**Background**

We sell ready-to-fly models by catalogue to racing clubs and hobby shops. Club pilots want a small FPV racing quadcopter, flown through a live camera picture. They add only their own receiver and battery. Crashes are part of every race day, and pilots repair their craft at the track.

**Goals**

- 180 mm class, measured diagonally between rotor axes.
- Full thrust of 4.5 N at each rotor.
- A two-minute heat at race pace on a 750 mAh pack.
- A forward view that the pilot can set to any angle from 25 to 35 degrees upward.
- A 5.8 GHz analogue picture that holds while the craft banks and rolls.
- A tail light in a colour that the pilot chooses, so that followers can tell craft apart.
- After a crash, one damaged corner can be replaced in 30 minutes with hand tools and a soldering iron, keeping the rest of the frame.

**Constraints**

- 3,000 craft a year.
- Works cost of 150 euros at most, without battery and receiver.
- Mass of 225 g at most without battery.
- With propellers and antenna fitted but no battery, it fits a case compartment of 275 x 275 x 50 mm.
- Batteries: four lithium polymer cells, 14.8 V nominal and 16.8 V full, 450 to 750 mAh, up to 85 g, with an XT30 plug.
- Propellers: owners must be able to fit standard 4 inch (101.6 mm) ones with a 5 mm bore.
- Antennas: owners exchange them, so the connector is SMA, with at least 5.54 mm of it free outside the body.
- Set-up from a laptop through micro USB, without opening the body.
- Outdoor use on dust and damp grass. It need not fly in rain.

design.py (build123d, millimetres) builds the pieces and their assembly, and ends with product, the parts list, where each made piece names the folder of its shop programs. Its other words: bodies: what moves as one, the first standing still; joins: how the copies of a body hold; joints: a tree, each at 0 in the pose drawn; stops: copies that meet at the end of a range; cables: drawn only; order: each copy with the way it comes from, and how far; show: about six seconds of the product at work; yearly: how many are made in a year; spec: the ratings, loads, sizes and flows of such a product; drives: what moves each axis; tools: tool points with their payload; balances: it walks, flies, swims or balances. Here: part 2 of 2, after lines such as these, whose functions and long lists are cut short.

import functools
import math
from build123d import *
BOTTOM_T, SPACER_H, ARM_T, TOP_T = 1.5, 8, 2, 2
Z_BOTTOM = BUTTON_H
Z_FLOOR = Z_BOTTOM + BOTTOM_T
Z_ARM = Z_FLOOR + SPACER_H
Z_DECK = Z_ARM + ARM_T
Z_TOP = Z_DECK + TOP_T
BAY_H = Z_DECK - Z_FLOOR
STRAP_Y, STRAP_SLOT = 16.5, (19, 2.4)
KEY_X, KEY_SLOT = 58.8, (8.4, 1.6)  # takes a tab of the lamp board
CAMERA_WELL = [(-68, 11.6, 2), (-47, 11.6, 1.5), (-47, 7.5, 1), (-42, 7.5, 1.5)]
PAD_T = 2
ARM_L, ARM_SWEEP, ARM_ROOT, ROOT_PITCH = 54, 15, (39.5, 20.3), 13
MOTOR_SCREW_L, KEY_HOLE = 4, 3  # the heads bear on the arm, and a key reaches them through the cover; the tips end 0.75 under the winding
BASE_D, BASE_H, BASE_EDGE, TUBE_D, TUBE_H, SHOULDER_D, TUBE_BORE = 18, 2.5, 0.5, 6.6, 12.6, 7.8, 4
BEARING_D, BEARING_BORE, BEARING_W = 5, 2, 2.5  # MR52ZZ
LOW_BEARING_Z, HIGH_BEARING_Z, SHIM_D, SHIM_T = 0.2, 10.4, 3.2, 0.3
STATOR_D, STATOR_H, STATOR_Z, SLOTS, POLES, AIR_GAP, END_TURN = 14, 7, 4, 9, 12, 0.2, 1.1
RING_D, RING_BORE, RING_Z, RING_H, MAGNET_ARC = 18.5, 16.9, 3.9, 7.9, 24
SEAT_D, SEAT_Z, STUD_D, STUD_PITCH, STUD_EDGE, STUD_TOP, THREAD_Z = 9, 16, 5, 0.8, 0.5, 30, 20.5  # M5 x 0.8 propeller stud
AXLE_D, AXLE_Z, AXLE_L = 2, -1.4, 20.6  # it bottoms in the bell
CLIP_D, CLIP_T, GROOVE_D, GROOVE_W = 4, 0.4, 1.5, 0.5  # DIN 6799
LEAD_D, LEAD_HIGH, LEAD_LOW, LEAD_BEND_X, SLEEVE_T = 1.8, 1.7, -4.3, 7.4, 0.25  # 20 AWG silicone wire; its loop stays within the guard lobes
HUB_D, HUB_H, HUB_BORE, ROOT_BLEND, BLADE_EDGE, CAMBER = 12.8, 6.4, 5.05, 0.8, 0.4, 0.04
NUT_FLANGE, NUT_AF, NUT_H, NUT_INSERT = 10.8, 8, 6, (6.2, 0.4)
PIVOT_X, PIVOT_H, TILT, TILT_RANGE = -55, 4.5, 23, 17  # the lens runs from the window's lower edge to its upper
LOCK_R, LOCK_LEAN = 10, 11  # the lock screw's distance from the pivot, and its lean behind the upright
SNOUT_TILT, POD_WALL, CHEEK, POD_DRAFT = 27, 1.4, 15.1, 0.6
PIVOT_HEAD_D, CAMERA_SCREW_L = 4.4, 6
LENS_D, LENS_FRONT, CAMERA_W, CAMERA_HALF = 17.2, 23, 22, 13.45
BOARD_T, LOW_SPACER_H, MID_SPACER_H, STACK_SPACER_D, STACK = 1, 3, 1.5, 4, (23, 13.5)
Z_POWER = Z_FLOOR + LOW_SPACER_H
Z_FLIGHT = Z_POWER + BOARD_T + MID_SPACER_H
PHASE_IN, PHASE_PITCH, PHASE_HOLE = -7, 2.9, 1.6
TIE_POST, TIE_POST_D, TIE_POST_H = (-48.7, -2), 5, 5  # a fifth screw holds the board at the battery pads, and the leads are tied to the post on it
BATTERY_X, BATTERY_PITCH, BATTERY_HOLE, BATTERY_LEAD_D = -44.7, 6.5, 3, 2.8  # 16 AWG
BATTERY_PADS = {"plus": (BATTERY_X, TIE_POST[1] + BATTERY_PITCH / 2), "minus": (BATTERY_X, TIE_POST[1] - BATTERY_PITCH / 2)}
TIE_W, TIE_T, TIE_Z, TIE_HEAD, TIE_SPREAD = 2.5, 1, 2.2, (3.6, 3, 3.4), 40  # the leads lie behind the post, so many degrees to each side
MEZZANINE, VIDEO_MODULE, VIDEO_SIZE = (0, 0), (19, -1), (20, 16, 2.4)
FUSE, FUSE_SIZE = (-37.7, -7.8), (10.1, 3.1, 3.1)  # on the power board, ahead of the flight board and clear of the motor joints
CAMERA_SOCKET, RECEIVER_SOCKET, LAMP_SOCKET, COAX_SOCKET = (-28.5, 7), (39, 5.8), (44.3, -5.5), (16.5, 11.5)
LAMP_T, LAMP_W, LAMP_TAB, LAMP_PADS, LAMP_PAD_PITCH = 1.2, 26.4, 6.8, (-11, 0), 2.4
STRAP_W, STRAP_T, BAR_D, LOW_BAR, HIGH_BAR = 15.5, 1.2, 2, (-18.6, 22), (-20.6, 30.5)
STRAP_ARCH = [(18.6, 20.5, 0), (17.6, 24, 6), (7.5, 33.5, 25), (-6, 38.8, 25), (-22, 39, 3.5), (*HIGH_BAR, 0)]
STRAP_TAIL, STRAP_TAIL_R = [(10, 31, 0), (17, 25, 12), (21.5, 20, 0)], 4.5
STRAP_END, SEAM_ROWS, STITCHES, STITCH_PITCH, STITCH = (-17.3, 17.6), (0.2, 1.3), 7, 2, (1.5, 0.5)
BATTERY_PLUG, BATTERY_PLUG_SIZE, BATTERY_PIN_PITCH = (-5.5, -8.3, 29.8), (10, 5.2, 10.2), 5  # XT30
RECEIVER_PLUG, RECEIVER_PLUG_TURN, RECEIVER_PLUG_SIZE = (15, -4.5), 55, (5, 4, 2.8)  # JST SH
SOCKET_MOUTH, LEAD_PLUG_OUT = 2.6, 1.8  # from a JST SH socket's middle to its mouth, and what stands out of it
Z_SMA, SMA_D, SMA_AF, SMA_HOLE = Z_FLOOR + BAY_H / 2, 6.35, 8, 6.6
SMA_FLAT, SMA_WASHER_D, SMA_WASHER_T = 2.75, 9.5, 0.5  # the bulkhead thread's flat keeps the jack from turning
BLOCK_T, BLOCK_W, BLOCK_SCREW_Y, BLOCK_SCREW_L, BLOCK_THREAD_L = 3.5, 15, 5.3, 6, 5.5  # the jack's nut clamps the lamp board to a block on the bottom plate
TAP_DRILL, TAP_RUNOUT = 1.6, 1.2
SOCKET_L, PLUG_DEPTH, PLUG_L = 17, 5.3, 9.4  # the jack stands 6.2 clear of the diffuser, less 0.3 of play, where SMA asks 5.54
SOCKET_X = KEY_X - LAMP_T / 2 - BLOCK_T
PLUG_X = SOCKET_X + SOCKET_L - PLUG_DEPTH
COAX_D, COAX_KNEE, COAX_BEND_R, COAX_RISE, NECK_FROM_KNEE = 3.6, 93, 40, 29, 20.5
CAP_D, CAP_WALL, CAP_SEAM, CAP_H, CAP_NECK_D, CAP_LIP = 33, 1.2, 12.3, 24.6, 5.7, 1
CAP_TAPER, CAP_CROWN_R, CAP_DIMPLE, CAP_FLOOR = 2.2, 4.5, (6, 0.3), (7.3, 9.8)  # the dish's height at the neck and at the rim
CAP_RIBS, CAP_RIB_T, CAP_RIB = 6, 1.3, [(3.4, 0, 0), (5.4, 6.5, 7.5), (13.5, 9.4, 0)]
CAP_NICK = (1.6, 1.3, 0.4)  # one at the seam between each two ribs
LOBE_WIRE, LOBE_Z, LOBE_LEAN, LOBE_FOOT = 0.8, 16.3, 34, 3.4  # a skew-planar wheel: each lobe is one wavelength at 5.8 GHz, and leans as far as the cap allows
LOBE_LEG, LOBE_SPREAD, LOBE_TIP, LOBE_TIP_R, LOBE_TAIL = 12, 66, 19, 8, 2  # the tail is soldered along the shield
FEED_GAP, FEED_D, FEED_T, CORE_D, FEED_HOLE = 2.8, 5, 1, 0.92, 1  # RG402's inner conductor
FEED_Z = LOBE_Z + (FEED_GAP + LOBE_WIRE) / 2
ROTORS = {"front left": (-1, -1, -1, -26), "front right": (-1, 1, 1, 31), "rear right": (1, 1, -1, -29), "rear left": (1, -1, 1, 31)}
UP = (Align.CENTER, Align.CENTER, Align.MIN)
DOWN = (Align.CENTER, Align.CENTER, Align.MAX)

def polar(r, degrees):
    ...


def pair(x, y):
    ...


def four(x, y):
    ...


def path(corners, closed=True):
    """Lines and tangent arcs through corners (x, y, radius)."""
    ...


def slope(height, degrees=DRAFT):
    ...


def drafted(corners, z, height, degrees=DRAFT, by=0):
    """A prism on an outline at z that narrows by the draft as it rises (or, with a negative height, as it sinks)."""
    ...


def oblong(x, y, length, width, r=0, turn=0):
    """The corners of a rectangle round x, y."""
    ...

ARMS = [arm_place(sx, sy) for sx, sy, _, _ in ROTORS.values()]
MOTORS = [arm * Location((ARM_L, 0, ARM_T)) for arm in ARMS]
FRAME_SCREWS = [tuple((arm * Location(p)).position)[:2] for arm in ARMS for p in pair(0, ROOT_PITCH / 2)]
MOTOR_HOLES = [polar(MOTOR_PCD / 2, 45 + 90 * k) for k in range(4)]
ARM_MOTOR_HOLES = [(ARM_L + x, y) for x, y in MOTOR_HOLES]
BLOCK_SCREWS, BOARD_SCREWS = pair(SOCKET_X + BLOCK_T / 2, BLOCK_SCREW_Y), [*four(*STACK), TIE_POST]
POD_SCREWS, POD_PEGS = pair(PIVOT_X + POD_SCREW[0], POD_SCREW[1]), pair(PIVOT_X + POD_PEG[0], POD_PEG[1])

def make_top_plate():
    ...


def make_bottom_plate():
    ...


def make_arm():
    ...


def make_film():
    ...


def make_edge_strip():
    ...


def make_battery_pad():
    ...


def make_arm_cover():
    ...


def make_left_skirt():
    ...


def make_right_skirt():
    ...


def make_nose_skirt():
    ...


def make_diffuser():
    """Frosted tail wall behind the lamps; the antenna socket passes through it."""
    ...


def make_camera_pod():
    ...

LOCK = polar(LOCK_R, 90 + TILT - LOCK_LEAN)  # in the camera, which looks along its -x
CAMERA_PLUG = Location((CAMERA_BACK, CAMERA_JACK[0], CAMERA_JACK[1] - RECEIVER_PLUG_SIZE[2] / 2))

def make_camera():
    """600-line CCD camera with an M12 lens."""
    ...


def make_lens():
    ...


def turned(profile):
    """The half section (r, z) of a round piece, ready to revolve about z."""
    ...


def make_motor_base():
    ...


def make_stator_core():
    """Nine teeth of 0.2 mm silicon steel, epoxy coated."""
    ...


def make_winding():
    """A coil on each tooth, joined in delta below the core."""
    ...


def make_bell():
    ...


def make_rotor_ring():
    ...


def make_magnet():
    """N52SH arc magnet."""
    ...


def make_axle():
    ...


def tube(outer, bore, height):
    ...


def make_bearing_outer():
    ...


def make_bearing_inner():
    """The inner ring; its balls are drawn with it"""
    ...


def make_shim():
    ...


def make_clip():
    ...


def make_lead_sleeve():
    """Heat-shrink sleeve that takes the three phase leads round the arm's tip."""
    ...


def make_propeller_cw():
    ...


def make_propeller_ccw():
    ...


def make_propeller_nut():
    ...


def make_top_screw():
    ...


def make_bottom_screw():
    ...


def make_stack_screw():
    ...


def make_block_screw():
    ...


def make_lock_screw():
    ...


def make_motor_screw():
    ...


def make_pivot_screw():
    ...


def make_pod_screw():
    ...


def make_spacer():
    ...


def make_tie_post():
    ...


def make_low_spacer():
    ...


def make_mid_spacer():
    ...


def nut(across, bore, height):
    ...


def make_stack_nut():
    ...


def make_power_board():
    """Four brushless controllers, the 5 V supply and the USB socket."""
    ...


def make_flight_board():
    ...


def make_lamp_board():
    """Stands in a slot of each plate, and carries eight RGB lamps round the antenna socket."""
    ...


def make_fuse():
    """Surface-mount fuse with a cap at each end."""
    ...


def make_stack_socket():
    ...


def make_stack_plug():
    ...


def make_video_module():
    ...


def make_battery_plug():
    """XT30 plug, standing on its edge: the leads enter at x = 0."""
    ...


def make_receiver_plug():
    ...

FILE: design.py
def make_lead_plug():
    """JST SH plug, mated: x = 0 is the socket's mouth."""
    _, wide, high = RECEIVER_PLUG_SIZE
    with BuildPart() as plug:
        Box(LEAD_PLUG_OUT, wide + 1, high, align=(Align.MIN, Align.CENTER, Align.MIN))
        with Locations((0, 0, 0.8)):
            Box(1, wide - 0.5, 1.3, align=(Align.MAX, Align.CENTER, Align.MIN))
    return plug.part


TIED_LEADS = [polar((TIE_POST_D + BATTERY_LEAD_D) / 2, side * TIE_SPREAD) for side in (1, -1)]


def make_cable_tie():
    """Draws both battery leads against the post, whose axis is z."""
    with BuildSketch() as bundle:
        Circle(TIE_POST_D / 2)
        with Locations(TIED_LEADS):
            Circle(BATTERY_LEAD_D / 2)
        make_hull()
    with BuildPart() as tie:
        with BuildSketch():
            offset(bundle.sketch, TIE_T)
            add(bundle.sketch, mode=Mode.SUBTRACT)
        extrude(amount=TIE_W)
        with Locations((1.5, -TIE_POST_D / 2 - 1.7, TIE_W / 2)):
            Box(*TIE_HEAD, align=(Align.CENTER, Align.MAX, Align.CENTER))
    return tie.part


def band(corners, thick):
    """A strip of that thickness along an open line."""
    return Face(path(corners, closed=False).offset_2d(thick / 2))


def make_strap():
    """Sewn to the buckle's lower bar, it runs under the top plate, over the pack, round the upper bar and back."""
    under, eye = Z_DECK - STRAP_T / 2, BAR_D / 2 + STRAP_T
    with BuildPart() as strap:
        with BuildSketch(Plane.YZ):
            add(band(STRAP_TAIL, STRAP_T))
        extrude(amount=STRAP_W / 2, both=True)
        with BuildSketch():
            RectangleRounded(STRAP_W, 2 * STRAP_TAIL[-1][0], STRAP_TAIL_R)
        extrude(amount=2 * STRAP_TAIL[0][1], mode=Mode.INTERSECT)
        with BuildSketch(Plane.YZ):
            add(band([(*LOW_BAR, 0), (-STRAP_Y, Z_TOP + 1, 3), (-STRAP_Y, under, 1), (STRAP_Y, under, 1), (STRAP_Y, Z_TOP + 2, 5), (STRAP_ARCH[1][0] - 0.2, STRAP_ARCH[1][1] - 2, 0)], STRAP_T))
            add(band(STRAP_ARCH, 2 * STRAP_T))
            add(band([(*LOW_BAR, 0), (*STRAP_END, 0)], 2 * STRAP_T))
            with Locations(LOW_BAR, HIGH_BAR):
                Circle(eye)
                Circle(BAR_D / 2, mode=Mode.SUBTRACT)
        extrude(amount=STRAP_W / 2, both=True)
        along = Vector(0, *LOW_BAR) - Vector(0, *STRAP_END)
        with BuildSketch(Plane((0, *STRAP_END), x_dir=(1, 0, 0), z_dir=Vector(1, 0, 0).cross(along)).offset(STRAP_T)):
            with Locations([(0, row) for row in SEAM_ROWS]):
                with GridLocations(STITCH_PITCH, 0, STITCHES, 1):
                    SlotOverall(*STITCH)
        extrude(amount=0.2, both=True)
    return strap.part


def make_buckle():
    pitch = math.dist(LOW_BAR, HIGH_BAR)
    with BuildPart() as buckle:
        with BuildSketch(Plane.YZ):
            with Locations((-pitch / 2, 0), (pitch / 2, 0)):
                Circle(BAR_D / 2)
        extrude(amount=STRAP_W / 2 + 1, both=True)
        with BuildSketch(Plane.YZ.offset(STRAP_W / 2 + 0.5), Plane.YZ.offset(-STRAP_W / 2 - 3)):
            SlotCenterToCenter(pitch + 1.5, 3.6)
        extrude(amount=2.5)
        fillet(buckle.faces().sort_by(Axis.X)[0].edges() + buckle.faces().sort_by(Axis.X)[-1].edges(), 1.2)
    return buckle.part


# ---------------------------------------------------------------- antenna
NECK = (COAX_KNEE + polar(NECK_FROM_KNEE, COAX_RISE)[0], 0, Z_SMA + polar(NECK_FROM_KNEE, COAX_RISE)[1])


def make_socket_block():
    with BuildPart() as block:
        Box(BLOCK_T, BLOCK_W, BAY_H, align=UP)
        with Locations(Plane((0, 0, BAY_H / 2), z_dir=(1, 0, 0))):
            Hole(SMA_HOLE / 2)
        with Locations(pair(0, BLOCK_SCREW_Y)):
            Cylinder(1, BLOCK_THREAD_L, align=UP, mode=Mode.SUBTRACT)  # M2
            Cylinder(TAP_DRILL / 2, BLOCK_THREAD_L + TAP_RUNOUT, align=UP, mode=Mode.SUBTRACT)
    return block.part


def make_antenna_socket():
    """SMA bulkhead jack; z = 0 is the shoulder that bears on the block."""
    with BuildPart() as socket:
        with BuildSketch():
            RegularPolygon(SMA_AF / 2, 6, major_radius=False)
        extrude(amount=-2)
        Cylinder(1.3, 5, align=DOWN)
        Cylinder(SMA_D / 2, SOCKET_L, align=UP)
        with Locations((0, SMA_FLAT, 0)):
            Box(SMA_D, SMA_D, SOCKET_L, align=(Align.CENTER, Align.MIN, Align.MIN), mode=Mode.SUBTRACT)
    return socket.part


def make_socket_washer():
    return tube(SMA_WASHER_D, SMA_HOLE, SMA_WASHER_T)


def make_socket_nut():
    return nut(SMA_AF, SMA_D, 1.6)


def make_antenna_plug():
    with BuildPart() as plug:
        with BuildSketch(Plane.XY.offset(2.4)):
            RegularPolygon(SMA_AF / 2, 6, major_radius=False)
        extrude(amount=5.4)
        revolve(turned([(0, 2.4), (4, 2.4), (4.7, 2.9), (4.7, 7.3), (4, 7.8), (0, 7.8)]), Axis.Z, mode=Mode.INTERSECT)
        Cylinder(3.8, 2.4, align=UP)
        Cylinder(2.9, PLUG_L, align=UP)
        Cylinder(SMA_D / 2, PLUG_DEPTH, align=UP, mode=Mode.SUBTRACT)
    return plug.part


def coax_line(end):
    """The lead's centre line from the plug to so far past the cap's neck, in the xz plane."""
    x, z = polar(NECK_FROM_KNEE + end, COAX_RISE)
    knee = COAX_KNEE - PLUG_X - PLUG_L
    return Plane.XZ * path([(0, 0, 0), (knee, 0, COAX_BEND_R), (knee + x, z, 0)], closed=False)


def make_antenna_lead():
    """The shield ends at the lobes' lower feet, and the inner conductor runs on to the feed disc."""
    shield_end = FEED_Z - FEED_GAP
    with BuildPart() as lead:
        with BuildSketch(Plane.YZ):
            Circle(COAX_D / 2)
        sweep(path=(line := coax_line(shield_end)))
        with Locations(Plane(line @ 1, z_dir=line % 1)):
            Cylinder(CORE_D / 2, FEED_GAP + FEED_T, align=UP)
    return lead.part


def make_antenna_sleeve():
    """Heat-shrink over the plug's ferrule, stepping down to the lead."""
    line = coax_line(0)
    with BuildPart() as sleeve:
        for d, length in ((5.8, 10), (5.2, 14), (4.5, 19.5)):
            with BuildSketch(Plane.YZ):
                Circle(d / 2)
                Circle(COAX_D / 2, mode=Mode.SUBTRACT)
            sweep(path=line.trim(0, length / line.length))
    return sleeve.part


def cap_base_profile(inset):
    """The funnel and the dish, from the neck to the seam: r, z and the corner's radius."""
    r = CAP_D / 2 - inset
    return [(CAP_NECK_D / 2 + 0.35 - inset, CAP_FLOOR[0] + inset * 0.8, 3 + inset), (r - 0.1, CAP_FLOOR[1] + inset * 0.8, 2.4 - inset), (r, CAP_SEAM)]


def cap_nicks():
    wide, high, deep = CAP_NICK
    nick = drafted(oblong(CAP_D / 2, 0, 2 * deep, wide), CAP_SEAM, -high, 3)
    return [Rot(0, 0, (k + 0.5) * 360 / CAP_RIBS) * nick for k in range(CAP_RIBS)]


def make_cap_base():
    """Six ribs brace the neck. The lip above the seam centres the dome for ultrasonic welding."""
    bore, lip = (COAX_D + 0.1) / 2, CAP_D / 2 - CAP_WALL - 0.05
    funnel, (_, floor, _), _ = cap_base_profile(CAP_WALL)
    with BuildPart() as rib:
        extrude(turned([(bore + 0.5, 0), *CAP_RIB, (CAP_RIB[-1][0], CAP_FLOOR[1]), cap_base_profile(CAP_WALL / 2)[0]]), amount=CAP_RIB_T, both=True)
        add(drafted(oblong(CAP_D / 4, 0, CAP_D / 2, CAP_RIB_T), CAP_SEAM, -CAP_SEAM, 0.5), mode=Mode.INTERSECT)
    with BuildPart() as cap:
        revolve(turned([(bore, 0), (CAP_NECK_D / 2, 0), *cap_base_profile(0), (lip, CAP_SEAM), (lip - 0.05, CAP_SEAM + CAP_LIP), (lip - CAP_LIP - 0.1, CAP_SEAM + CAP_LIP),
                        (lip - CAP_LIP - 0.2, floor - 0.2, 1), funnel, (bore, 2.5)]), Axis.Z)
        with PolarLocations(0, CAP_RIBS):
            add(rib.part)
        add(cap_nicks(), mode=Mode.SUBTRACT)
    return cap.part


def cap_dome_room():
    """The dome's inside, from its crown down to the seam."""
    r, high = CAP_D / 2 - CAP_WALL, CAP_H - CAP_SEAM - CAP_WALL
    crown = high - CAP_DIMPLE[1]
    return [(0, crown), (CAP_DIMPLE[0], crown), (r - CAP_TAPER + 0.15, high - 1.1, CAP_CROWN_R - CAP_WALL), (r - 0.1, 2.4, 11), (r, 0)]


def make_cap_dome():
    r, high = CAP_D / 2, CAP_H - CAP_SEAM
    with BuildPart() as cap:
        revolve(turned([(r, 0), (r - 0.1, 2.5, 12), (r - CAP_TAPER, high - 1.2, CAP_CROWN_R), (CAP_DIMPLE[0], high), (CAP_DIMPLE[0] - 0.4, high - CAP_DIMPLE[1]),
                        (0, high - CAP_DIMPLE[1]), *cap_dome_room()]), Axis.Z)
    return cap.part


def lobe_corners():
    """Out from under the feed disc, round in a leaning plane, and back to the end of the lead's shield: x, y, z and bend radius."""
    out, across = polar(LOBE_LEG, LOBE_SPREAD)
    aside, rise = polar(across, LOBE_LEAN)
    turn, high, low = math.degrees(math.atan2(aside, out)), FEED_Z - LOBE_WIRE / 2, FEED_Z - FEED_GAP
    foot = polar((COAX_D + LOBE_WIRE) / 2, turn)
    return [(*polar(FEED_HOLE, -turn), high, 0), (*polar(LOBE_FOOT, -turn), high, 1.5), (out, -aside, LOBE_Z + rise, 1.2), (LOBE_TIP, 0, LOBE_Z, LOBE_TIP_R),
            (out, aside, LOBE_Z - rise, 1.2), (*foot, low - LOBE_TAIL, 1.2), (*foot, low, 0)]


def make_lobe():
    corners = lobe_corners()
    with BuildPart() as lobe:
        with BuildSketch(Plane(corners[0][:3], z_dir=(*corners[0][:2], 0))):
            Circle(LOBE_WIRE / 2)
        sweep(path=path(corners, closed=False))
    return lobe.part


def make_feed_disc():
    with BuildPart() as disc:
        Cylinder(FEED_D / 2, FEED_T, align=UP)
        Hole(FEED_HOLE / 2)
    return disc.part


# ---------------------------------------------------------------- places
def at(x, y, z, turn=0):
    return Location((x, y, z), (0, 0, turn))


def up(z, turn=0):
    return at(0, 0, z, turn)


def along_x(x):
    """On the antenna socket's axis, with the piece's z toward the tail."""
    return Plane((x, 0, Z_SMA), x_dir=(0, 1, 0), z_dir=(1, 0, 0)).location


OVER = Location((0, 0, 0), (180, 0, 0))
PIVOT = (PIVOT_X, 0, Z_TOP + PIVOT_H)
CAMERA = Location(PIVOT, (0, TILT, 0))
CAP = Location(NECK, (0, 90 - COAX_RISE, 0))
BELLS = [at(*motor.position, turn) for motor, (_, _, _, turn) in zip(MOTORS, ROTORS.values())]
LEAD_PLUGS = [at(*socket, Z_FLIGHT + BOARD_T, turn) * Location((SOCKET_MOUTH, 0, 0)) for socket, turn in ((CAMERA_SOCKET, 180), (RECEIVER_SOCKET, 180), (LAMP_SOCKET, 0))]
LEAD_PLUGS.append(CAMERA * CAMERA_PLUG)
LOCK_HEAD_Y = CHEEK - slope(PIVOT_H + LOCK_R - 2.5, POD_DRAFT)


def on_cheek(x, z, y):
    return [CAMERA * Plane((x, side * y, z), z_dir=(0, side, 0)).location for side in (-1, 1)]


if __name__ == "__main__":
    arm, arm_cover, spacer, top_screw, bottom_screw = make_arm(), make_arm_cover(), make_spacer(), make_top_screw(), make_bottom_screw()
    motor_base, stator_core, winding, lead_sleeve, motor_screw = make_motor_base(), make_stator_core(), make_winding(), make_lead_sleeve(), make_motor_screw()
    bearing_outer, bearing_inner, shim, clip, axle = make_bearing_outer(), make_bearing_inner(), make_shim(), make_clip(), make_axle()
    bell, rotor_ring, magnet, propeller_nut = make_bell(), make_rotor_ring(), make_magnet(), make_propeller_nut()
    propeller_cw, propeller_ccw, lobe = make_propeller_cw(), make_propeller_ccw(), make_lobe()
    stack_screw, low_spacer, mid_spacer, stack_nut = make_stack_screw(), make_low_spacer(), make_mid_spacer(), make_stack_nut()
    pivot_screw, lock_screw, pod_screw = make_pivot_screw(), make_lock_screw(), make_pod_screw()
    lead_plug, block_screw = make_lead_plug(), make_block_screw()
    buckle_lean = math.degrees(math.atan2(HIGH_BAR[1] - LOW_BAR[1], HIGH_BAR[0] - LOW_BAR[0]))
    assembly = Compound(children=[
        up(Z_BOTTOM) * make_bottom_plate(),  # Bottom plate-1
        up(Z_DECK) * make_top_plate(),  # Top plate-1
        *[place * arm for place in ARMS],  # Arm
        *[place * arm_cover for place in ARMS],  # Arm cover
        *[at(x, y, Z_FLOOR) * spacer for x, y in FRAME_SCREWS],  # Spacer
        *[at(x, y, Z_TOP) * top_screw for x, y in FRAME_SCREWS],  # Top screw
        *[at(x, y, Z_BOTTOM) * OVER * bottom_screw for x, y in FRAME_SCREWS],  # Bottom screw
        up(Z_FLOOR) * make_left_skirt(),  # Left skirt-1
        up(Z_FLOOR) * make_right_skirt(),  # Right skirt-1
        up(Z_FLOOR) * make_nose_skirt(),  # Nose skirt-1
        up(Z_FLOOR) * make_diffuser(),  # Diffuser-1
        *[place * motor_base for place in MOTORS],  # Motor base
        *[place * up(STATOR_Z) * stator_core for place in MOTORS],  # Stator core
        *[place * up(STATOR_Z) * winding for place in MOTORS],  # Winding
        *[place * lead_sleeve for place in MOTORS],  # Lead sleeve
        *[place * at(x, y, 0) * OVER * motor_screw for place in ARMS for x, y in ARM_MOTOR_HOLES],  # Motor screw
        *[place * up(z) * bearing_outer for place in MOTORS for z in (LOW_BEARING_Z, HIGH_BEARING_Z)],  # Bearing outer ring
        *[place * up(z) * bearing_inner for place in MOTORS for z in (LOW_BEARING_Z, HIGH_BEARING_Z)],  # Bearing inner ring
        *[place * up(z) * shim for place in MOTORS for z in (LOW_BEARING_Z - SHIM_T, HIGH_BEARING_Z + BEARING_W)],  # Shim
        *[place * up(LOW_BEARING_Z - SHIM_T - CLIP_T) * clip for place in MOTORS],  # Clip
        *[place * up(AXLE_Z) * axle for place in BELLS],  # Axle
        *[place * bell for place in BELLS],  # Bell
        *[place * up(RING_Z) * rotor_ring for place in BELLS],  # Rotor ring
        *[place * up(STATOR_Z, k * 360 / POLES) * magnet for place in BELLS for k in range(POLES)],  # Magnet
        *[place * up(SEAT_Z) * propeller_cw for place in BELLS[0::2]],  # Propeller CW
        *[place * up(SEAT_Z) * propeller_ccw for place in BELLS[1::2]],  # Propeller CCW
        *[place * up(SEAT_Z + HUB_H) * propeller_nut for place in BELLS],  # Propeller nut
        Location(PIVOT) * make_camera_pod(),  # Camera pod-1
        CAMERA * make_camera(),  # Camera-1
        CAMERA * make_lens(),  # Lens-1
        *[place * pivot_screw for place in on_cheek(0, 0, CHEEK - 0.1)],  # Pivot screw
        *[place * lock_screw for place in on_cheek(*LOCK, LOCK_HEAD_Y)],  # Lock screw
        *[at(x, y, Z_DECK) * OVER * pod_screw for x, y in POD_SCREWS],  # Pod screw
        up(Z_FLOOR) * make_film(),  # Insulating film-1
        up(Z_POWER) * make_power_board(),  # Power board-1
        up(Z_FLIGHT) * make_flight_board(),  # Flight board-1
        at(*MEZZANINE, Z_POWER + BOARD_T) * make_stack_socket(),  # Stack socket-1
        at(*MEZZANINE, Z_FLIGHT) * make_stack_plug(),  # Stack plug-1
        at(*FUSE, Z_POWER + BOARD_T) * make_fuse(),  # Fuse-1
        at(*VIDEO_MODULE, Z_FLIGHT + BOARD_T) * make_video_module(),  # Video transmitter-1
        *[at(x, y, Z_BOTTOM) * OVER * stack_screw for x, y in BOARD_SCREWS],  # Stack screw
        *[at(x, y, Z_FLOOR) * low_spacer for x, y in BOARD_SCREWS],  # Low spacer
        *[at(x, y, Z_POWER + BOARD_T) * mid_spacer for x, y in four(*STACK)],  # Mid spacer
        *[at(x, y, Z_FLIGHT + BOARD_T) * stack_nut for x, y in four(*STACK)],  # Stack nut
        at(*TIE_POST, Z_POWER + BOARD_T) * make_tie_post(),  # Tie post-1
        at(*TIE_POST, Z_POWER + BOARD_T + TIE_Z) * make_cable_tie(),  # Cable tie-1
        at(SOCKET_X + BLOCK_T / 2, 0, Z_FLOOR) * make_socket_block(),  # Socket block-1
        *[at(x, y, Z_BOTTOM) * OVER * block_screw for x, y in BLOCK_SCREWS],  # Block screw
        along_x(SOCKET_X) * make_antenna_socket(),  # Antenna socket-1
        along_x(KEY_X - LAMP_T / 2) * make_lamp_board(),  # Lamp board-1
        along_x(KEY_X + LAMP_T / 2) * make_socket_washer(),  # Socket washer-1
        along_x(KEY_X + LAMP_T / 2 + SMA_WASHER_T) * make_socket_nut(),  # Socket nut-1
        along_x(PLUG_X) * make_antenna_plug(),  # Antenna plug-1
        at(PLUG_X + PLUG_L, 0, Z_SMA) * make_antenna_lead(),  # Antenna lead-1
        at(PLUG_X + PLUG_L, 0, Z_SMA) * make_antenna_sleeve(),  # Antenna sleeve-1
        CAP * make_cap_base(),  # Cap base-1
        CAP * up(CAP_SEAM) * make_cap_dome(),  # Cap dome-1
        CAP * up(FEED_Z) * make_feed_disc(),  # Feed disc-1
        *[CAP * up(0, 90 * k) * lobe for k in range(4)],  # Lobe
        at(CAMERA_WELL[-1][0], 0, Z_DECK + TOP_T / 2) * make_edge_strip(),  # Edge strip-1
        up(Z_TOP) * make_battery_pad(),  # Battery pad-1
        up(0) * make_strap(),  # Strap-1
        Location((0, (LOW_BAR[0] + HIGH_BAR[0]) / 2, (LOW_BAR[1] + HIGH_BAR[1]) / 2), (buckle_lean, 0, 0)) * make_buckle(),  # Buckle-1
        *[place * lead_plug for place in LEAD_PLUGS],  # Lead plug
        Location(BATTERY_PLUG) * make_battery_plug(),  # Battery plug-1
        at(*RECEIVER_PLUG, Z_TOP + PAD_T, RECEIVER_PLUG_TURN) * make_receiver_plug(),  # Receiver plug-1
    ])


# ---------------------------------------------------------------- the product
CARBON = "phenolic laminate"
WHITE, SMOKE, BLACK_STEEL, GOLD = "#e9e8ee plastic", "#575245 plastic", "blackened steel", "brass"


def made(name, material, finish):
    return {name: {"folder": name.lower().replace(" ", "_"), "material": material, "finish": finish}}

def bought(name, what, finish, material, grams=None, **more):
    return {name: {"bought": what, "finish": finish, "material": material, **({"grams": grams} if grams else {}), **more}}


def thread(male, d, pitch, start, end):
    return {"male": male, "d": d, "pitch": pitch, "from": start, "to": end}


def on_z(male, d, pitch, start, end):
    return [thread(male, d, pitch, [0, 0, start], [0, 0, end])]


def copies(name, count, first=1):
    return [f"{name}-{k}" for k in range(first, first + count)]


def of_motor(name, k, each=1):
    """The copies of a piece that belong to motor k."""
    return copies(name, each, k * each + 1)


def point(place, x, y, z):
    return [round(v, 2) for v in (place * Location((x, y, z))).position]


def way(place, x, y, z):
    return [round(v, 3) for v in (place * Location((x, y, z))).position - place.position]


def cable(d, colour, points, first, last, end="frame"):
    through = [["frame", list(p)] for p in points]
    through[0].append(list(first))
    through[-1] = [end, list(points[-1]), list(last)]
    return {"d": d, "finish": f"{colour} rubber", "through": through}


MOTOR, ANTENNA = "brushless outrunner motor 1407, 3500 KV, 16 A, M5 stud, balanced", "antenna lead RG402 50 ohm with SMA plug and sleeve"
CCD, MEZZANINE_PAIR, STRAP = "FPV camera 600 TVL CCD 5 V 0.4 W with M12 lens", "mezzanine connector, 12 poles, 1.5 mm stack, 1 A a pole", "hook-and-loop strap 15 x 200 with buckle"
pieces = {
    **made("Top plate", CARBON, "#3c3d3d plastic"), **made("Bottom plate", CARBON, "#3c3d3d plastic"), **made("Arm", CARBON, "#3c3d3d plastic"),
    **made("Arm cover", "PA6", WHITE), **made("Left skirt", "PA6", WHITE), **made("Right skirt", "PA6", WHITE), **made("Nose skirt", "PA6", WHITE),
    **made("Camera pod", "PA6", WHITE), **made("Diffuser", "PC", "clear"),
    **made("Propeller CW", "PC", WHITE), **made("Propeller CCW", "PC", WHITE),
    **made("Socket block", "aluminium 6061-T6", "black anodised"),
    **made("Power board", "FR4", "black plastic"), **made("Flight board", "FR4", "#8a1c18 plastic"), **made("Lamp board", "FR4", "black plastic"),
    **made("Insulating film", "PET", "black plastic"), **made("Battery pad", "rubber CR", "#161616 plastic"),
    **made("Cap base", "PC", SMOKE), **made("Cap dome", "PC", SMOKE), **made("Lobe", "copper", "copper"), **made("Feed disc", "brass C360", GOLD),
    **bought("Motor base", MOTOR, "black anodised", "aluminium 7075-T6", threads=[thread(False, 2, 0.4, [x, y, 0], [x, y, BASE_H]) for x, y in MOTOR_HOLES]),
    **bought("Bell", MOTOR, "#c8382c anodised", "aluminium 7075-T6", threads=on_z(True, STUD_D, STUD_PITCH, STUD_TOP, THREAD_Z)),
    **bought("Rotor ring", MOTOR, BLACK_STEEL, "free-cutting steel 11SMnPb30"), **bought("Axle", MOTOR, "steel", "stainless steel 420"),
    **bought("Stator core", MOTOR, "#3f6b45 paint", "electrical steel M270-35A", 3.1), **bought("Winding", MOTOR, "copper", "copper", 2.2),
    **bought("Magnet", MOTOR, "nickel", "neodymium", 0.21),
    **bought("Bearing outer ring", MOTOR, "steel", "bearing steel 100Cr6", 0.12), **bought("Bearing inner ring", MOTOR, "steel", "bearing steel 100Cr6", 0.08),
    **bought("Shim", MOTOR, "brass", "brass C260"), **bought("Clip", MOTOR, BLACK_STEEL, "spring steel"),
    **bought("Edge strip", "rubber edge strip for 2 mm sheet, 12 long", "black rubber", "rubber"),
    **bought("Lead sleeve", "heat-shrink sleeve 4.8 x 10", "black rubber", "rubber"),
    **bought("Propeller nut", "flanged lock nut M5 with nylon insert", "black anodised", "aluminium 7075-T6", threads=on_z(False, 5, 0.8, 0, NUT_H)),
    **bought("Spacer", "knurled round spacer M3 x 8, tapped through", "black anodised", "aluminium 6061-T6", threads=on_z(False, 3, 0.5, 0, SPACER_H)),
    "Top screw": {"bought": "ISO7380 M3x8", "finish": "#77736a steel"}, "Bottom screw": {"bought": "ISO7380 M3x5", "finish": "#77736a steel"},  # both with six-lobe sockets and thread lock
    **bought("Motor screw", "cheese head six-lobe screw ISO 14580 M2 x 4 with thread lock patch", BLACK_STEEL, "bolt steel 23MnB4", threads=on_z(True, 2, 0.4, 0, -MOTOR_SCREW_L)),
    # the camera's four screws are kept by the friction of a fused nylon patch (DIN 267-28), which is harmless to its ABS and lasts through many settings of the tilt
    **bought("Pivot screw", "countersunk six-lobe screw ISO 14581 M2 x 6 with nylon patch", BLACK_STEEL, "bolt steel 23MnB4", threads=on_z(True, 2, 0.4, -1.2, -CAMERA_SCREW_L)),
    **bought("Lock screw", "cheese head six-lobe screw ISO 14580 M2 x 6 with nylon patch", BLACK_STEEL, "bolt steel 23MnB4", threads=on_z(True, 2, 0.4, 0, -CAMERA_SCREW_L)),
    **bought("Stack screw", "button head six-lobe screw M2 x 10 with thread lock patch", BLACK_STEEL, "bolt steel 23MnB4", threads=on_z(True, 2, 0.4, 0, -10)),
    **bought("Block screw", "button head six-lobe screw M2 x 6 with thread lock patch", BLACK_STEEL, "bolt steel 23MnB4", threads=on_z(True, 2, 0.4, 0, -BLOCK_SCREW_L)),
    **bought("Tie post", "knurled round nylon spacer M2 x 5, tapped through", "white plastic", "PA6", threads=on_z(False, 2, 0.4, 0, TIE_POST_H)),
    **bought("Cable tie", "cable tie 2.5 x 100, 80 N, cut short", "black plastic", "PA6"),
    "Pod screw": {"bought": "TAPPING 2.2x6.5"}, "Stack nut": {"bought": "ISO4032 M2"},
    **bought("Low spacer", "nylon spacer 2.2 x 4 x 3", "white plastic", "PA6"), **bought("Mid spacer", "nylon spacer 2.2 x 4 x 1.5", "white plastic", "PA6"),
    **bought("Stack socket", MEZZANINE_PAIR, "black plastic", "PBT-GF30", 0.1), **bought("Stack plug", MEZZANINE_PAIR, "black plastic", "PBT-GF30", 0.1),
    **bought("Fuse", "surface-mount fuse 30 A, 32 V, 10.1 x 3.1", "white plastic", "glass", 0.3),
    **bought("Video transmitter", "video transmitter module 5.8 GHz, 40 channels, 5 V 2 W, shielded", "nickel", "nickel silver", 2.5),
    **bought("Camera", CCD, "black plastic", "ABS", 11, threads=[thread(False, 2, 0.4, [x, side * CAMERA_HALF, z], [x, side * (CAMERA_HALF - 5), z]) for x, z in ((0, 0), LOCK) for side in (1, -1)]),
    **bought("Lens", CCD, "#10181a glass", "glass", 1),
    **bought("Antenna socket", "SMA bulkhead jack 50 ohm, 1/4-36 x 17", GOLD, "brass C360", 2.5, threads=on_z(True, SMA_D, 0.706, 0, SOCKET_L)),
    **bought("Socket washer", "SMA toothed lock washer 1/4", GOLD, "phosphor bronze"),
    **bought("Socket nut", "SMA nut 1/4-36", GOLD, "brass C360", threads=on_z(False, SMA_D, 0.706, 0, 1.6)),
    **bought("Antenna plug", ANTENNA, GOLD, "brass C360", 2.6, threads=on_z(False, SMA_D, 0.706, 0, PLUG_DEPTH)),
    **bought("Antenna lead", ANTENNA, "#d42a22 plastic", "copper", 2.8), **bought("Antenna sleeve", ANTENNA, "#262626 plastic", "rubber", 0.4),
    **bought("Strap", STRAP, "black fabric", "fabric", 2.5), **bought("Buckle", STRAP, "black plastic", "acetal (POM)", 0.6),
    **bought("Battery plug", "XT30 plug, two poles, 15 A steady, 30 A peak", "#e0a020 plastic", "PA6", 1), **bought("Receiver plug", "JST SH plug, three poles, 1 A", "white plastic", "PA6", 0.1),
    **bought("Lead plug", "JST SH plug, three poles, 1 A, mated", "white plastic", "PA6", 0.05),
}
pieces["Socket block"]["threads"] = [thread(False, 2, 0.4, [x, y, 0], [x, y, BLOCK_THREAD_L]) for x, y in pair(0, BLOCK_SCREW_Y)]
PROPELLERS = ["Propeller CW-1", "Propeller CCW-1", "Propeller CW-2", "Propeller CCW-2"]

bodies = {"frame": ["Bottom plate-1"], "camera": ["Camera-1", "Lens-1", "Lead plug-4", *copies("Pivot screw", 2), *copies("Lock screw", 2)]}
joins = [["Stack socket-1", "Power board-1", "solder"], ["Fuse-1", "Power board-1", "solder"], ["Stack plug-1", "Flight board-1", "solder"], ["Video transmitter-1", "Flight board-1", "solder"],
         ["Insulating film-1", "Bottom plate-1", "glue"], ["Battery pad-1", "Top plate-1", "glue"], ["Edge strip-1", "Top plate-1", "glue"], ["Cable tie-1", "Tie post-1", "tie"],
         ["Cap base-1", "Antenna lead-1", "glue"], ["Cap dome-1", "Cap base-1", "weld"], ["Feed disc-1", "Antenna lead-1", "solder"],
         *([lobe, to, "solder"] for lobe in copies("Lobe", 4) for to in ("Feed disc-1", "Antenna lead-1"))]
joints = [{"name": "camera tilt", "type": "hinge", "on": "frame", "moves": "camera", "at": PIVOT, "axis": [0, 1, 0], "range": [0, TILT_RANGE], "holds_by": ["Lock screw-1", "Camera pod-1"]}]
ABOVE, BELOW = [0, 0, 1], [0, 0, -1]
drives, arm_steps = [], []
for k, (corner, (_, _, sense, _)) in enumerate(ROTORS.items()):
    n, rotor = k + 1, f"{corner} rotor"
    arm, cover, core, magnets, spacers = f"Arm-{n}", f"Arm cover-{n}", f"Stator core-{n}", of_motor("Magnet", k, POLES), of_motor("Spacer", k, 2)
    standing = [f"Motor base-{n}", core, f"Winding-{n}", *of_motor("Bearing outer ring", k, 2)]
    turning = [f"Bell-{n}", f"Axle-{n}", f"Rotor ring-{n}", *magnets, *of_motor("Bearing inner ring", k, 2), *of_motor("Shim", k, 2), f"Clip-{n}"]
    bodies[rotor] = [*turning, PROPELLERS[k], f"Propeller nut-{n}"]
    joins += [[cover, arm, "snap"], *([spacer, cover, "press"] for spacer in spacers)]
    joints.append({"name": rotor, "type": "hinge", "on": "frame", "moves": rotor, "at": point(MOTORS[k], 0, 0, 0), "axis": [0, 0, sense]})
    # 2.7 mN m an ampere at 16 A and 20 A; 3500 rpm a volt at 14.8 V
    drives.append({"joint": rotor, "by": [core, magnets[0]], "rated": 0.044, "peak": 0.055, "speed": 51800 * 6, "brake": False})
    arm_steps += [
        {"group": f"cover {n}", "steps": [{"put": [cover]}, {"put": spacers, "from": ABOVE, "travel": 10}]},
        {"group": f"arm {n}", "steps": [{"put": [arm]}, {"put": standing + turning, "from": ABOVE, "travel": 8}, {"put": of_motor("Motor screw", k, 4), "from": BELOW, "travel": 8},
                                        {"put": [f"Lead sleeve-{n}"], "from": way(MOTORS[k], 1, 0, 0), "travel": 8}, {"put": [f"@cover {n}"], "from": BELOW, "travel": 10}]}]

CAP_AXIS = way(CAP, 0, 0, 1)
MATE = [{"put": [plug], "path": [way(place, 1.5, 0, 0), [0, 0, 6]]} for plug, place in zip(copies("Lead plug", 3), LEAD_PLUGS)]  # camera, receiver and lamps
order = [
    {"put": ["Bottom plate-1"]}, {"put": ["Insulating film-1"], "from": ABOVE, "travel": 5},
    {"put": ["Left skirt-1", "Right skirt-1", "Nose skirt-1"], "from": ABOVE, "travel": 14},
    {"put": copies("Stack screw", 5), "from": BELOW, "travel": 14}, {"put": copies("Low spacer", 5), "from": ABOVE, "travel": 12},
    {"group": "power", "steps": [{"put": ["Power board-1"]}, {"put": ["Stack socket-1", "Fuse-1"], "from": ABOVE, "travel": 5}]},
    {"put": ["@power"], "from": ABOVE, "travel": 14}, {"put": [*copies("Mid spacer", 4), "Tie post-1"], "from": ABOVE, "travel": 10}, {"put": ["Cable tie-1"], "in_place": "tied"},
    # the arms are screwed down before their leads are soldered
    *arm_steps, {"put": [f"@arm {n}" for n in (1, 2, 3, 4)], "from": ABOVE, "travel": 16}, {"put": copies("Bottom screw", 8), "from": BELOW, "travel": 8},
    {"group": "flight", "steps": [{"put": ["Flight board-1"]}, {"put": ["Stack plug-1"], "from": BELOW, "travel": 5}, {"put": ["Video transmitter-1"], "from": ABOVE, "travel": 5}, *MATE[:2]]},
    {"put": ["@flight"], "from": ABOVE, "travel": 12}, {"put": copies("Stack nut", 4), "from": ABOVE, "travel": 8},
    {"group": "tail", "steps": [{"put": ["Socket block-1"]}, {"put": ["Antenna socket-1"], "from": [-1, 0, 0], "travel": 19}, {"put": ["Lamp board-1"], "from": [1, 0, 0], "travel": 16},
                                {"put": ["Socket washer-1"], "from": [1, 0, 0], "travel": 14}, {"put": ["Socket nut-1"], "from": [1, 0, 0], "travel": 14},
                                {"put": ["Diffuser-1"], "from": [1, 0, 0], "travel": 24}]},
    {"put": ["@tail"], "from": ABOVE, "travel": 15}, {"put": copies("Block screw", 2), "from": BELOW, "travel": 8}, MATE[2],
    # the leads of pack and camera are drawn up through the open well, and the receiver's through a window
    {"group": "deck", "steps": [{"put": ["Top plate-1"]}, {"put": ["Battery pad-1"], "from": ABOVE, "travel": 5}, {"put": ["Edge strip-1"], "from": [-1, 0, 0], "travel": 4},
                                {"put": ["Buckle-1"], "from": [0, -1, 0], "travel": 10}, {"put": ["Strap-1"], "in_place": "threaded"}]},
    {"put": ["@deck"], "from": ABOVE, "travel": 14}, {"put": copies("Top screw", 8), "from": ABOVE, "travel": 12},
    {"put": ["Battery plug-1"], "from": [-1, 0, 0], "travel": 16}, {"put": ["Receiver plug-1"], "from": ABOVE, "travel": 10},
    # the camera's lead is plugged in with the pod held above the deck; the pod's window then straddles the battery leads
    {"group": "pod", "steps": [{"put": ["Camera pod-1"]}, {"put": ["Camera-1", "Lens-1"], "path": [[2.9, 0, -1.4], [0, 0, -36]]},
                               {"put": ["Pivot screw-1", "Lock screw-1"], "from": [0, -1, 0], "travel": 8}, {"put": ["Pivot screw-2", "Lock screw-2"], "from": [0, 1, 0], "travel": 8},
                               {"put": ["Lead plug-4"], "path": [way(CAMERA, 2, 0, 0), [0, 0, -10]]}]},
    {"put": ["@pod"], "from": ABOVE, "travel": 14}, {"put": copies("Pod screw", 2), "from": BELOW, "travel": 22},
    {"group": "antenna", "steps": [{"put": ["Antenna plug-1", "Antenna lead-1", "Antenna sleeve-1"]}, {"put": ["Cap base-1"], "from": CAP_AXIS, "travel": 25},
                                   {"put": copies("Lobe", 4), "from": CAP_AXIS, "travel": 12}, {"put": ["Feed disc-1"], "from": CAP_AXIS, "travel": 5},
                                   {"put": ["Cap dome-1"], "from": CAP_AXIS, "travel": 14}]},
    {"put": ["@antenna"], "from": [1, 0, 0], "travel": 8},
    {"put": PROPELLERS, "from": ABOVE, "travel": 18}, {"put": copies("Propeller nut", 4), "from": ABOVE, "travel": 12}]

# Supply rails
#   Pack, 11.1 to 16.8 V: XT30 plug, red and black leads of 16 AWG tied to a post, power board, four bridges of 16 A (20 A peak); pulling the plug cuts the drives.
#     Each bridge has a shunt, and its processor holds it to 20 A, also when a propeller is blocked.
#     The sum goes to the flight processor, which shows amperes and charge used. A hover takes 7 A. The plug bears 15 A steady and 30 A in bursts:
#     the processor holds the throttle back, so that the pack gives 30 A for a second at most, and then 15 A.
#     A 30 A fuse on the power board stands between the red lead and the bridges. Polymer capacitors damp the rail and a suppressor clamps it at 28 V; all parts on it bear 30 V or more.
#   9 V, 0.1 A: a regulator on the power board, for the four gate drivers.
#   5 V, 1.3 A: step-down converter on the power board, behind a 2 A fuse; through the stack connector to the flight board, video transmitter, camera, receiver and lamps.
#   3.3 V, 0.3 A: a regulator on each of the two boards, for the processors, the current amplifiers, the gyro and the log memory.
# Each motor: its own processor, gate driver and bridge on the power board, three phase leads of 20 AWG inside the arm cover.
#   The processor's comparator finds the back-EMF's zero crossings against a resistor star; the bridge brakes.
#   Each gate has a series resistor, and the processor leaves 400 ns between a high and a low gate.
# Camera, receiver lead and lamp board: a JST SH plug each on the flight board, and one more at the camera; the owner adds receiver and pack.
#   The flight board's three sockets have one pin-out (1 signal, 2 ground, 3 5 V), and the lamps' signal a series resistor, so swapped leads do no harm.
# USB: a suppressor array guards both data lines at the socket.
# Video: camera, sync clamp, the display's switch, then a line driver into the transmitter's 75 ohm.
# Antenna: a coaxial lead from the transmitter's U.FL socket to the SMA jack.
Z_PADS, Z_PARTS, PLUG_BACK = Z_POWER + BOARD_T, Z_FLIGHT + BOARD_T, SOCKET_MOUTH + LEAD_PLUG_OUT
COIL, COIL_R = (-38, 3.3), 3.7  # one loose turn of the camera's lead pays out for the tilt, and when the pod is lifted
cables = []
for arm in ARMS:
    bend, middle = (LEAD_HIGH - LEAD_LOW) / 2, ARM_T + (LEAD_HIGH + LEAD_LOW) / 2  # fine-stranded silicone leads, formed once round the arm's tip
    for k in (-1, 0, 1):
        y = k * (LEAD_D + 0.02)
        route = [(ARM_L + 6.1, y, ARM_T + LEAD_HIGH), *((ARM_L + LEAD_BEND_X + polar(bend, a)[0], y, middle + polar(bend, a)[1]) for a in (90, 45, 0, -45, -90)),
                 (ARM_L, y, ARM_T + LEAD_LOW), (ARM_L - 12, y, ARM_T + LEAD_LOW), *((x, y, -3.1 + x / 50) for x in (20, 6, 2, -1)), (PHASE_IN, k * PHASE_PITCH, Z_PADS - Z_ARM + LEAD_D / 2)]
        cables.append(cable(LEAD_D, "black", [point(arm, *p) for p in route], way(arm, 1, 0, 0), way(arm, -1, 0, 0)))
for pad, (x, y), colour, pin, arch in zip(BATTERY_PADS.values(), TIED_LEADS, ("#d23a2c", "black"), (-1, 1),
                                          ([(-44.6, 0.1, 16), (-41.5, -0.8, 19.3), (-30, -5, 25.6), (-17, -8, 27.8)], [(-44.6, -4.6, 16), (-41.5, -5, 19.4), (-30, -8.2, 28.6), (-17, -9, 33)])):
    x, y = TIE_POST[0] + x, TIE_POST[1] + y
    tied = [((pad[0] + x) / 2, (pad[1] + y) / 2, Z_PADS), *((x, y, Z_PADS + z) for z in (TIE_Z + 0.3, TIE_POST_H))]
    cables.append(cable(BATTERY_LEAD_D, colour, [*tied, *arch, (*BATTERY_PLUG[:2], BATTERY_PLUG[2] + pin * BATTERY_PIN_PITCH / 2)], ABOVE, [1, 0, 0]))
RECEIVER = at(*RECEIVER_PLUG, Z_TOP + PAD_T, RECEIVER_PLUG_TURN)
for k, (colour, signal) in zip((-1, 0, 1), (("#c03028", "#c03028"), ("black", "black"), ("white", "yellow"))):
    x, y = RECEIVER_SOCKET
    cables.append(cable(0.8, colour, [(x - PLUG_BACK, y + k, Z_PARTS + 1.5), (30.5, 7.4 + k, Z_DECK - 1.2), (27.6, 8.6 + k * 0.9, Z_DECK + 1.4), (25.5, 8 + k, Z_TOP + 4.2), (19.5, 2.6 + k * 1.1, Z_TOP + 5),
                                      point(RECEIVER, RECEIVER_PLUG_SIZE[0] / 2, k, RECEIVER_PLUG_SIZE[2] / 2)], [-1, 0, 0], way(RECEIVER, -1, 0, 0)))
    x, y = CAMERA_SOCKET
    coil = [(COIL[0] + polar(COIL_R + k, 90 + turn)[0], COIL[1] + polar(COIL_R + k, 90 + turn)[1], Z_PARTS + 1.7 - turn / 180) for turn in range(0, 361, 60)]
    cables.append(cable(0.8, signal, [(x - PLUG_BACK, y + k, Z_PARTS + 1.5), *coil, (-44, y - 0.4 + k, Z_PARTS + 0.5), point(LEAD_PLUGS[3], LEAD_PLUG_OUT, k, 1.5)],
                        [-1, 0, 0], way(CAMERA, -1, 0, 0), "camera"))
    x, y = LAMP_SOCKET
    z = Z_SMA + LAMP_PADS[1] + k * LAMP_PAD_PITCH
    cables.append(cable(0.8, signal, [(x + PLUG_BACK, y - k, Z_PARTS + 1.5), (52.6 - k * 0.4, y - 3.2 - k * 0.6, (Z_PARTS + 1.5 + z) / 2), (KEY_X - LAMP_T / 2, LAMP_PADS[0], z)],
                        [1, 0, 0], [1, 0, 0]))
cables.append(cable(1.2, "#b87848", [(*COAX_SOCKET, Z_PARTS + 1.3), (23, 9.4, Z_PARTS + 1.2), (28.8, 8.2, Z_PARTS + 0.8), (31.5, 4.5, Z_PARTS + 0.7), (35, 1.6, Z_PARTS + 0.9), (41, 0.4, Z_PARTS + 0.9),
                                     (SOCKET_X - 5, 0, Z_SMA)], [1, 0, 0], [1, 0, 0]))

SPIN = [f"{corner} rotor" for corner in ROTORS]
product = {
    "name": "180 mm FPV racing quadcopter",
    "yearly": 3000,
    "pieces": pieces, "bodies": bodies, "joins": joins, "joints": joints, "drives": drives, "cables": cables, "order": order,
    "stops": [{"joint": "camera tilt", "at": end, "between": ["Lock screw-1", "Camera pod-1"]} for end in (0, TILT_RANGE)],
    "tools": [{"on": "Battery pad-1", "at": [5, 0, Z_TOP + PAD_T], "payload_kg": 0.085}],  # a four-cell pack of 750 mAh
    "balances": True,
    "show": [{"move": {"camera tilt": TILT_RANGE}, "seconds": 1},
             {"move": {rotor: 720 for rotor in SPIN}, "seconds": 1.5, "steady": True},
             {"move": {rotor: 3600 for rotor in SPIN}, "seconds": 2, "steady": True},
             {"move": {rotor: 3600 + (2160 if k % 2 else 1080) for k, rotor in enumerate(SPIN)}, "seconds": 1.5, "steady": True}],
    "spec": {"grams": 202, "volts": 14.8,  # without the pack
             "loads": [{"on": f"Bell-{k + 1}", "newtons": 4.5, "way": ABOVE, "at": point(motor, 0, 0, SEAT_Z)} for k, motor in enumerate(MOTORS)]},  # full thrust
}
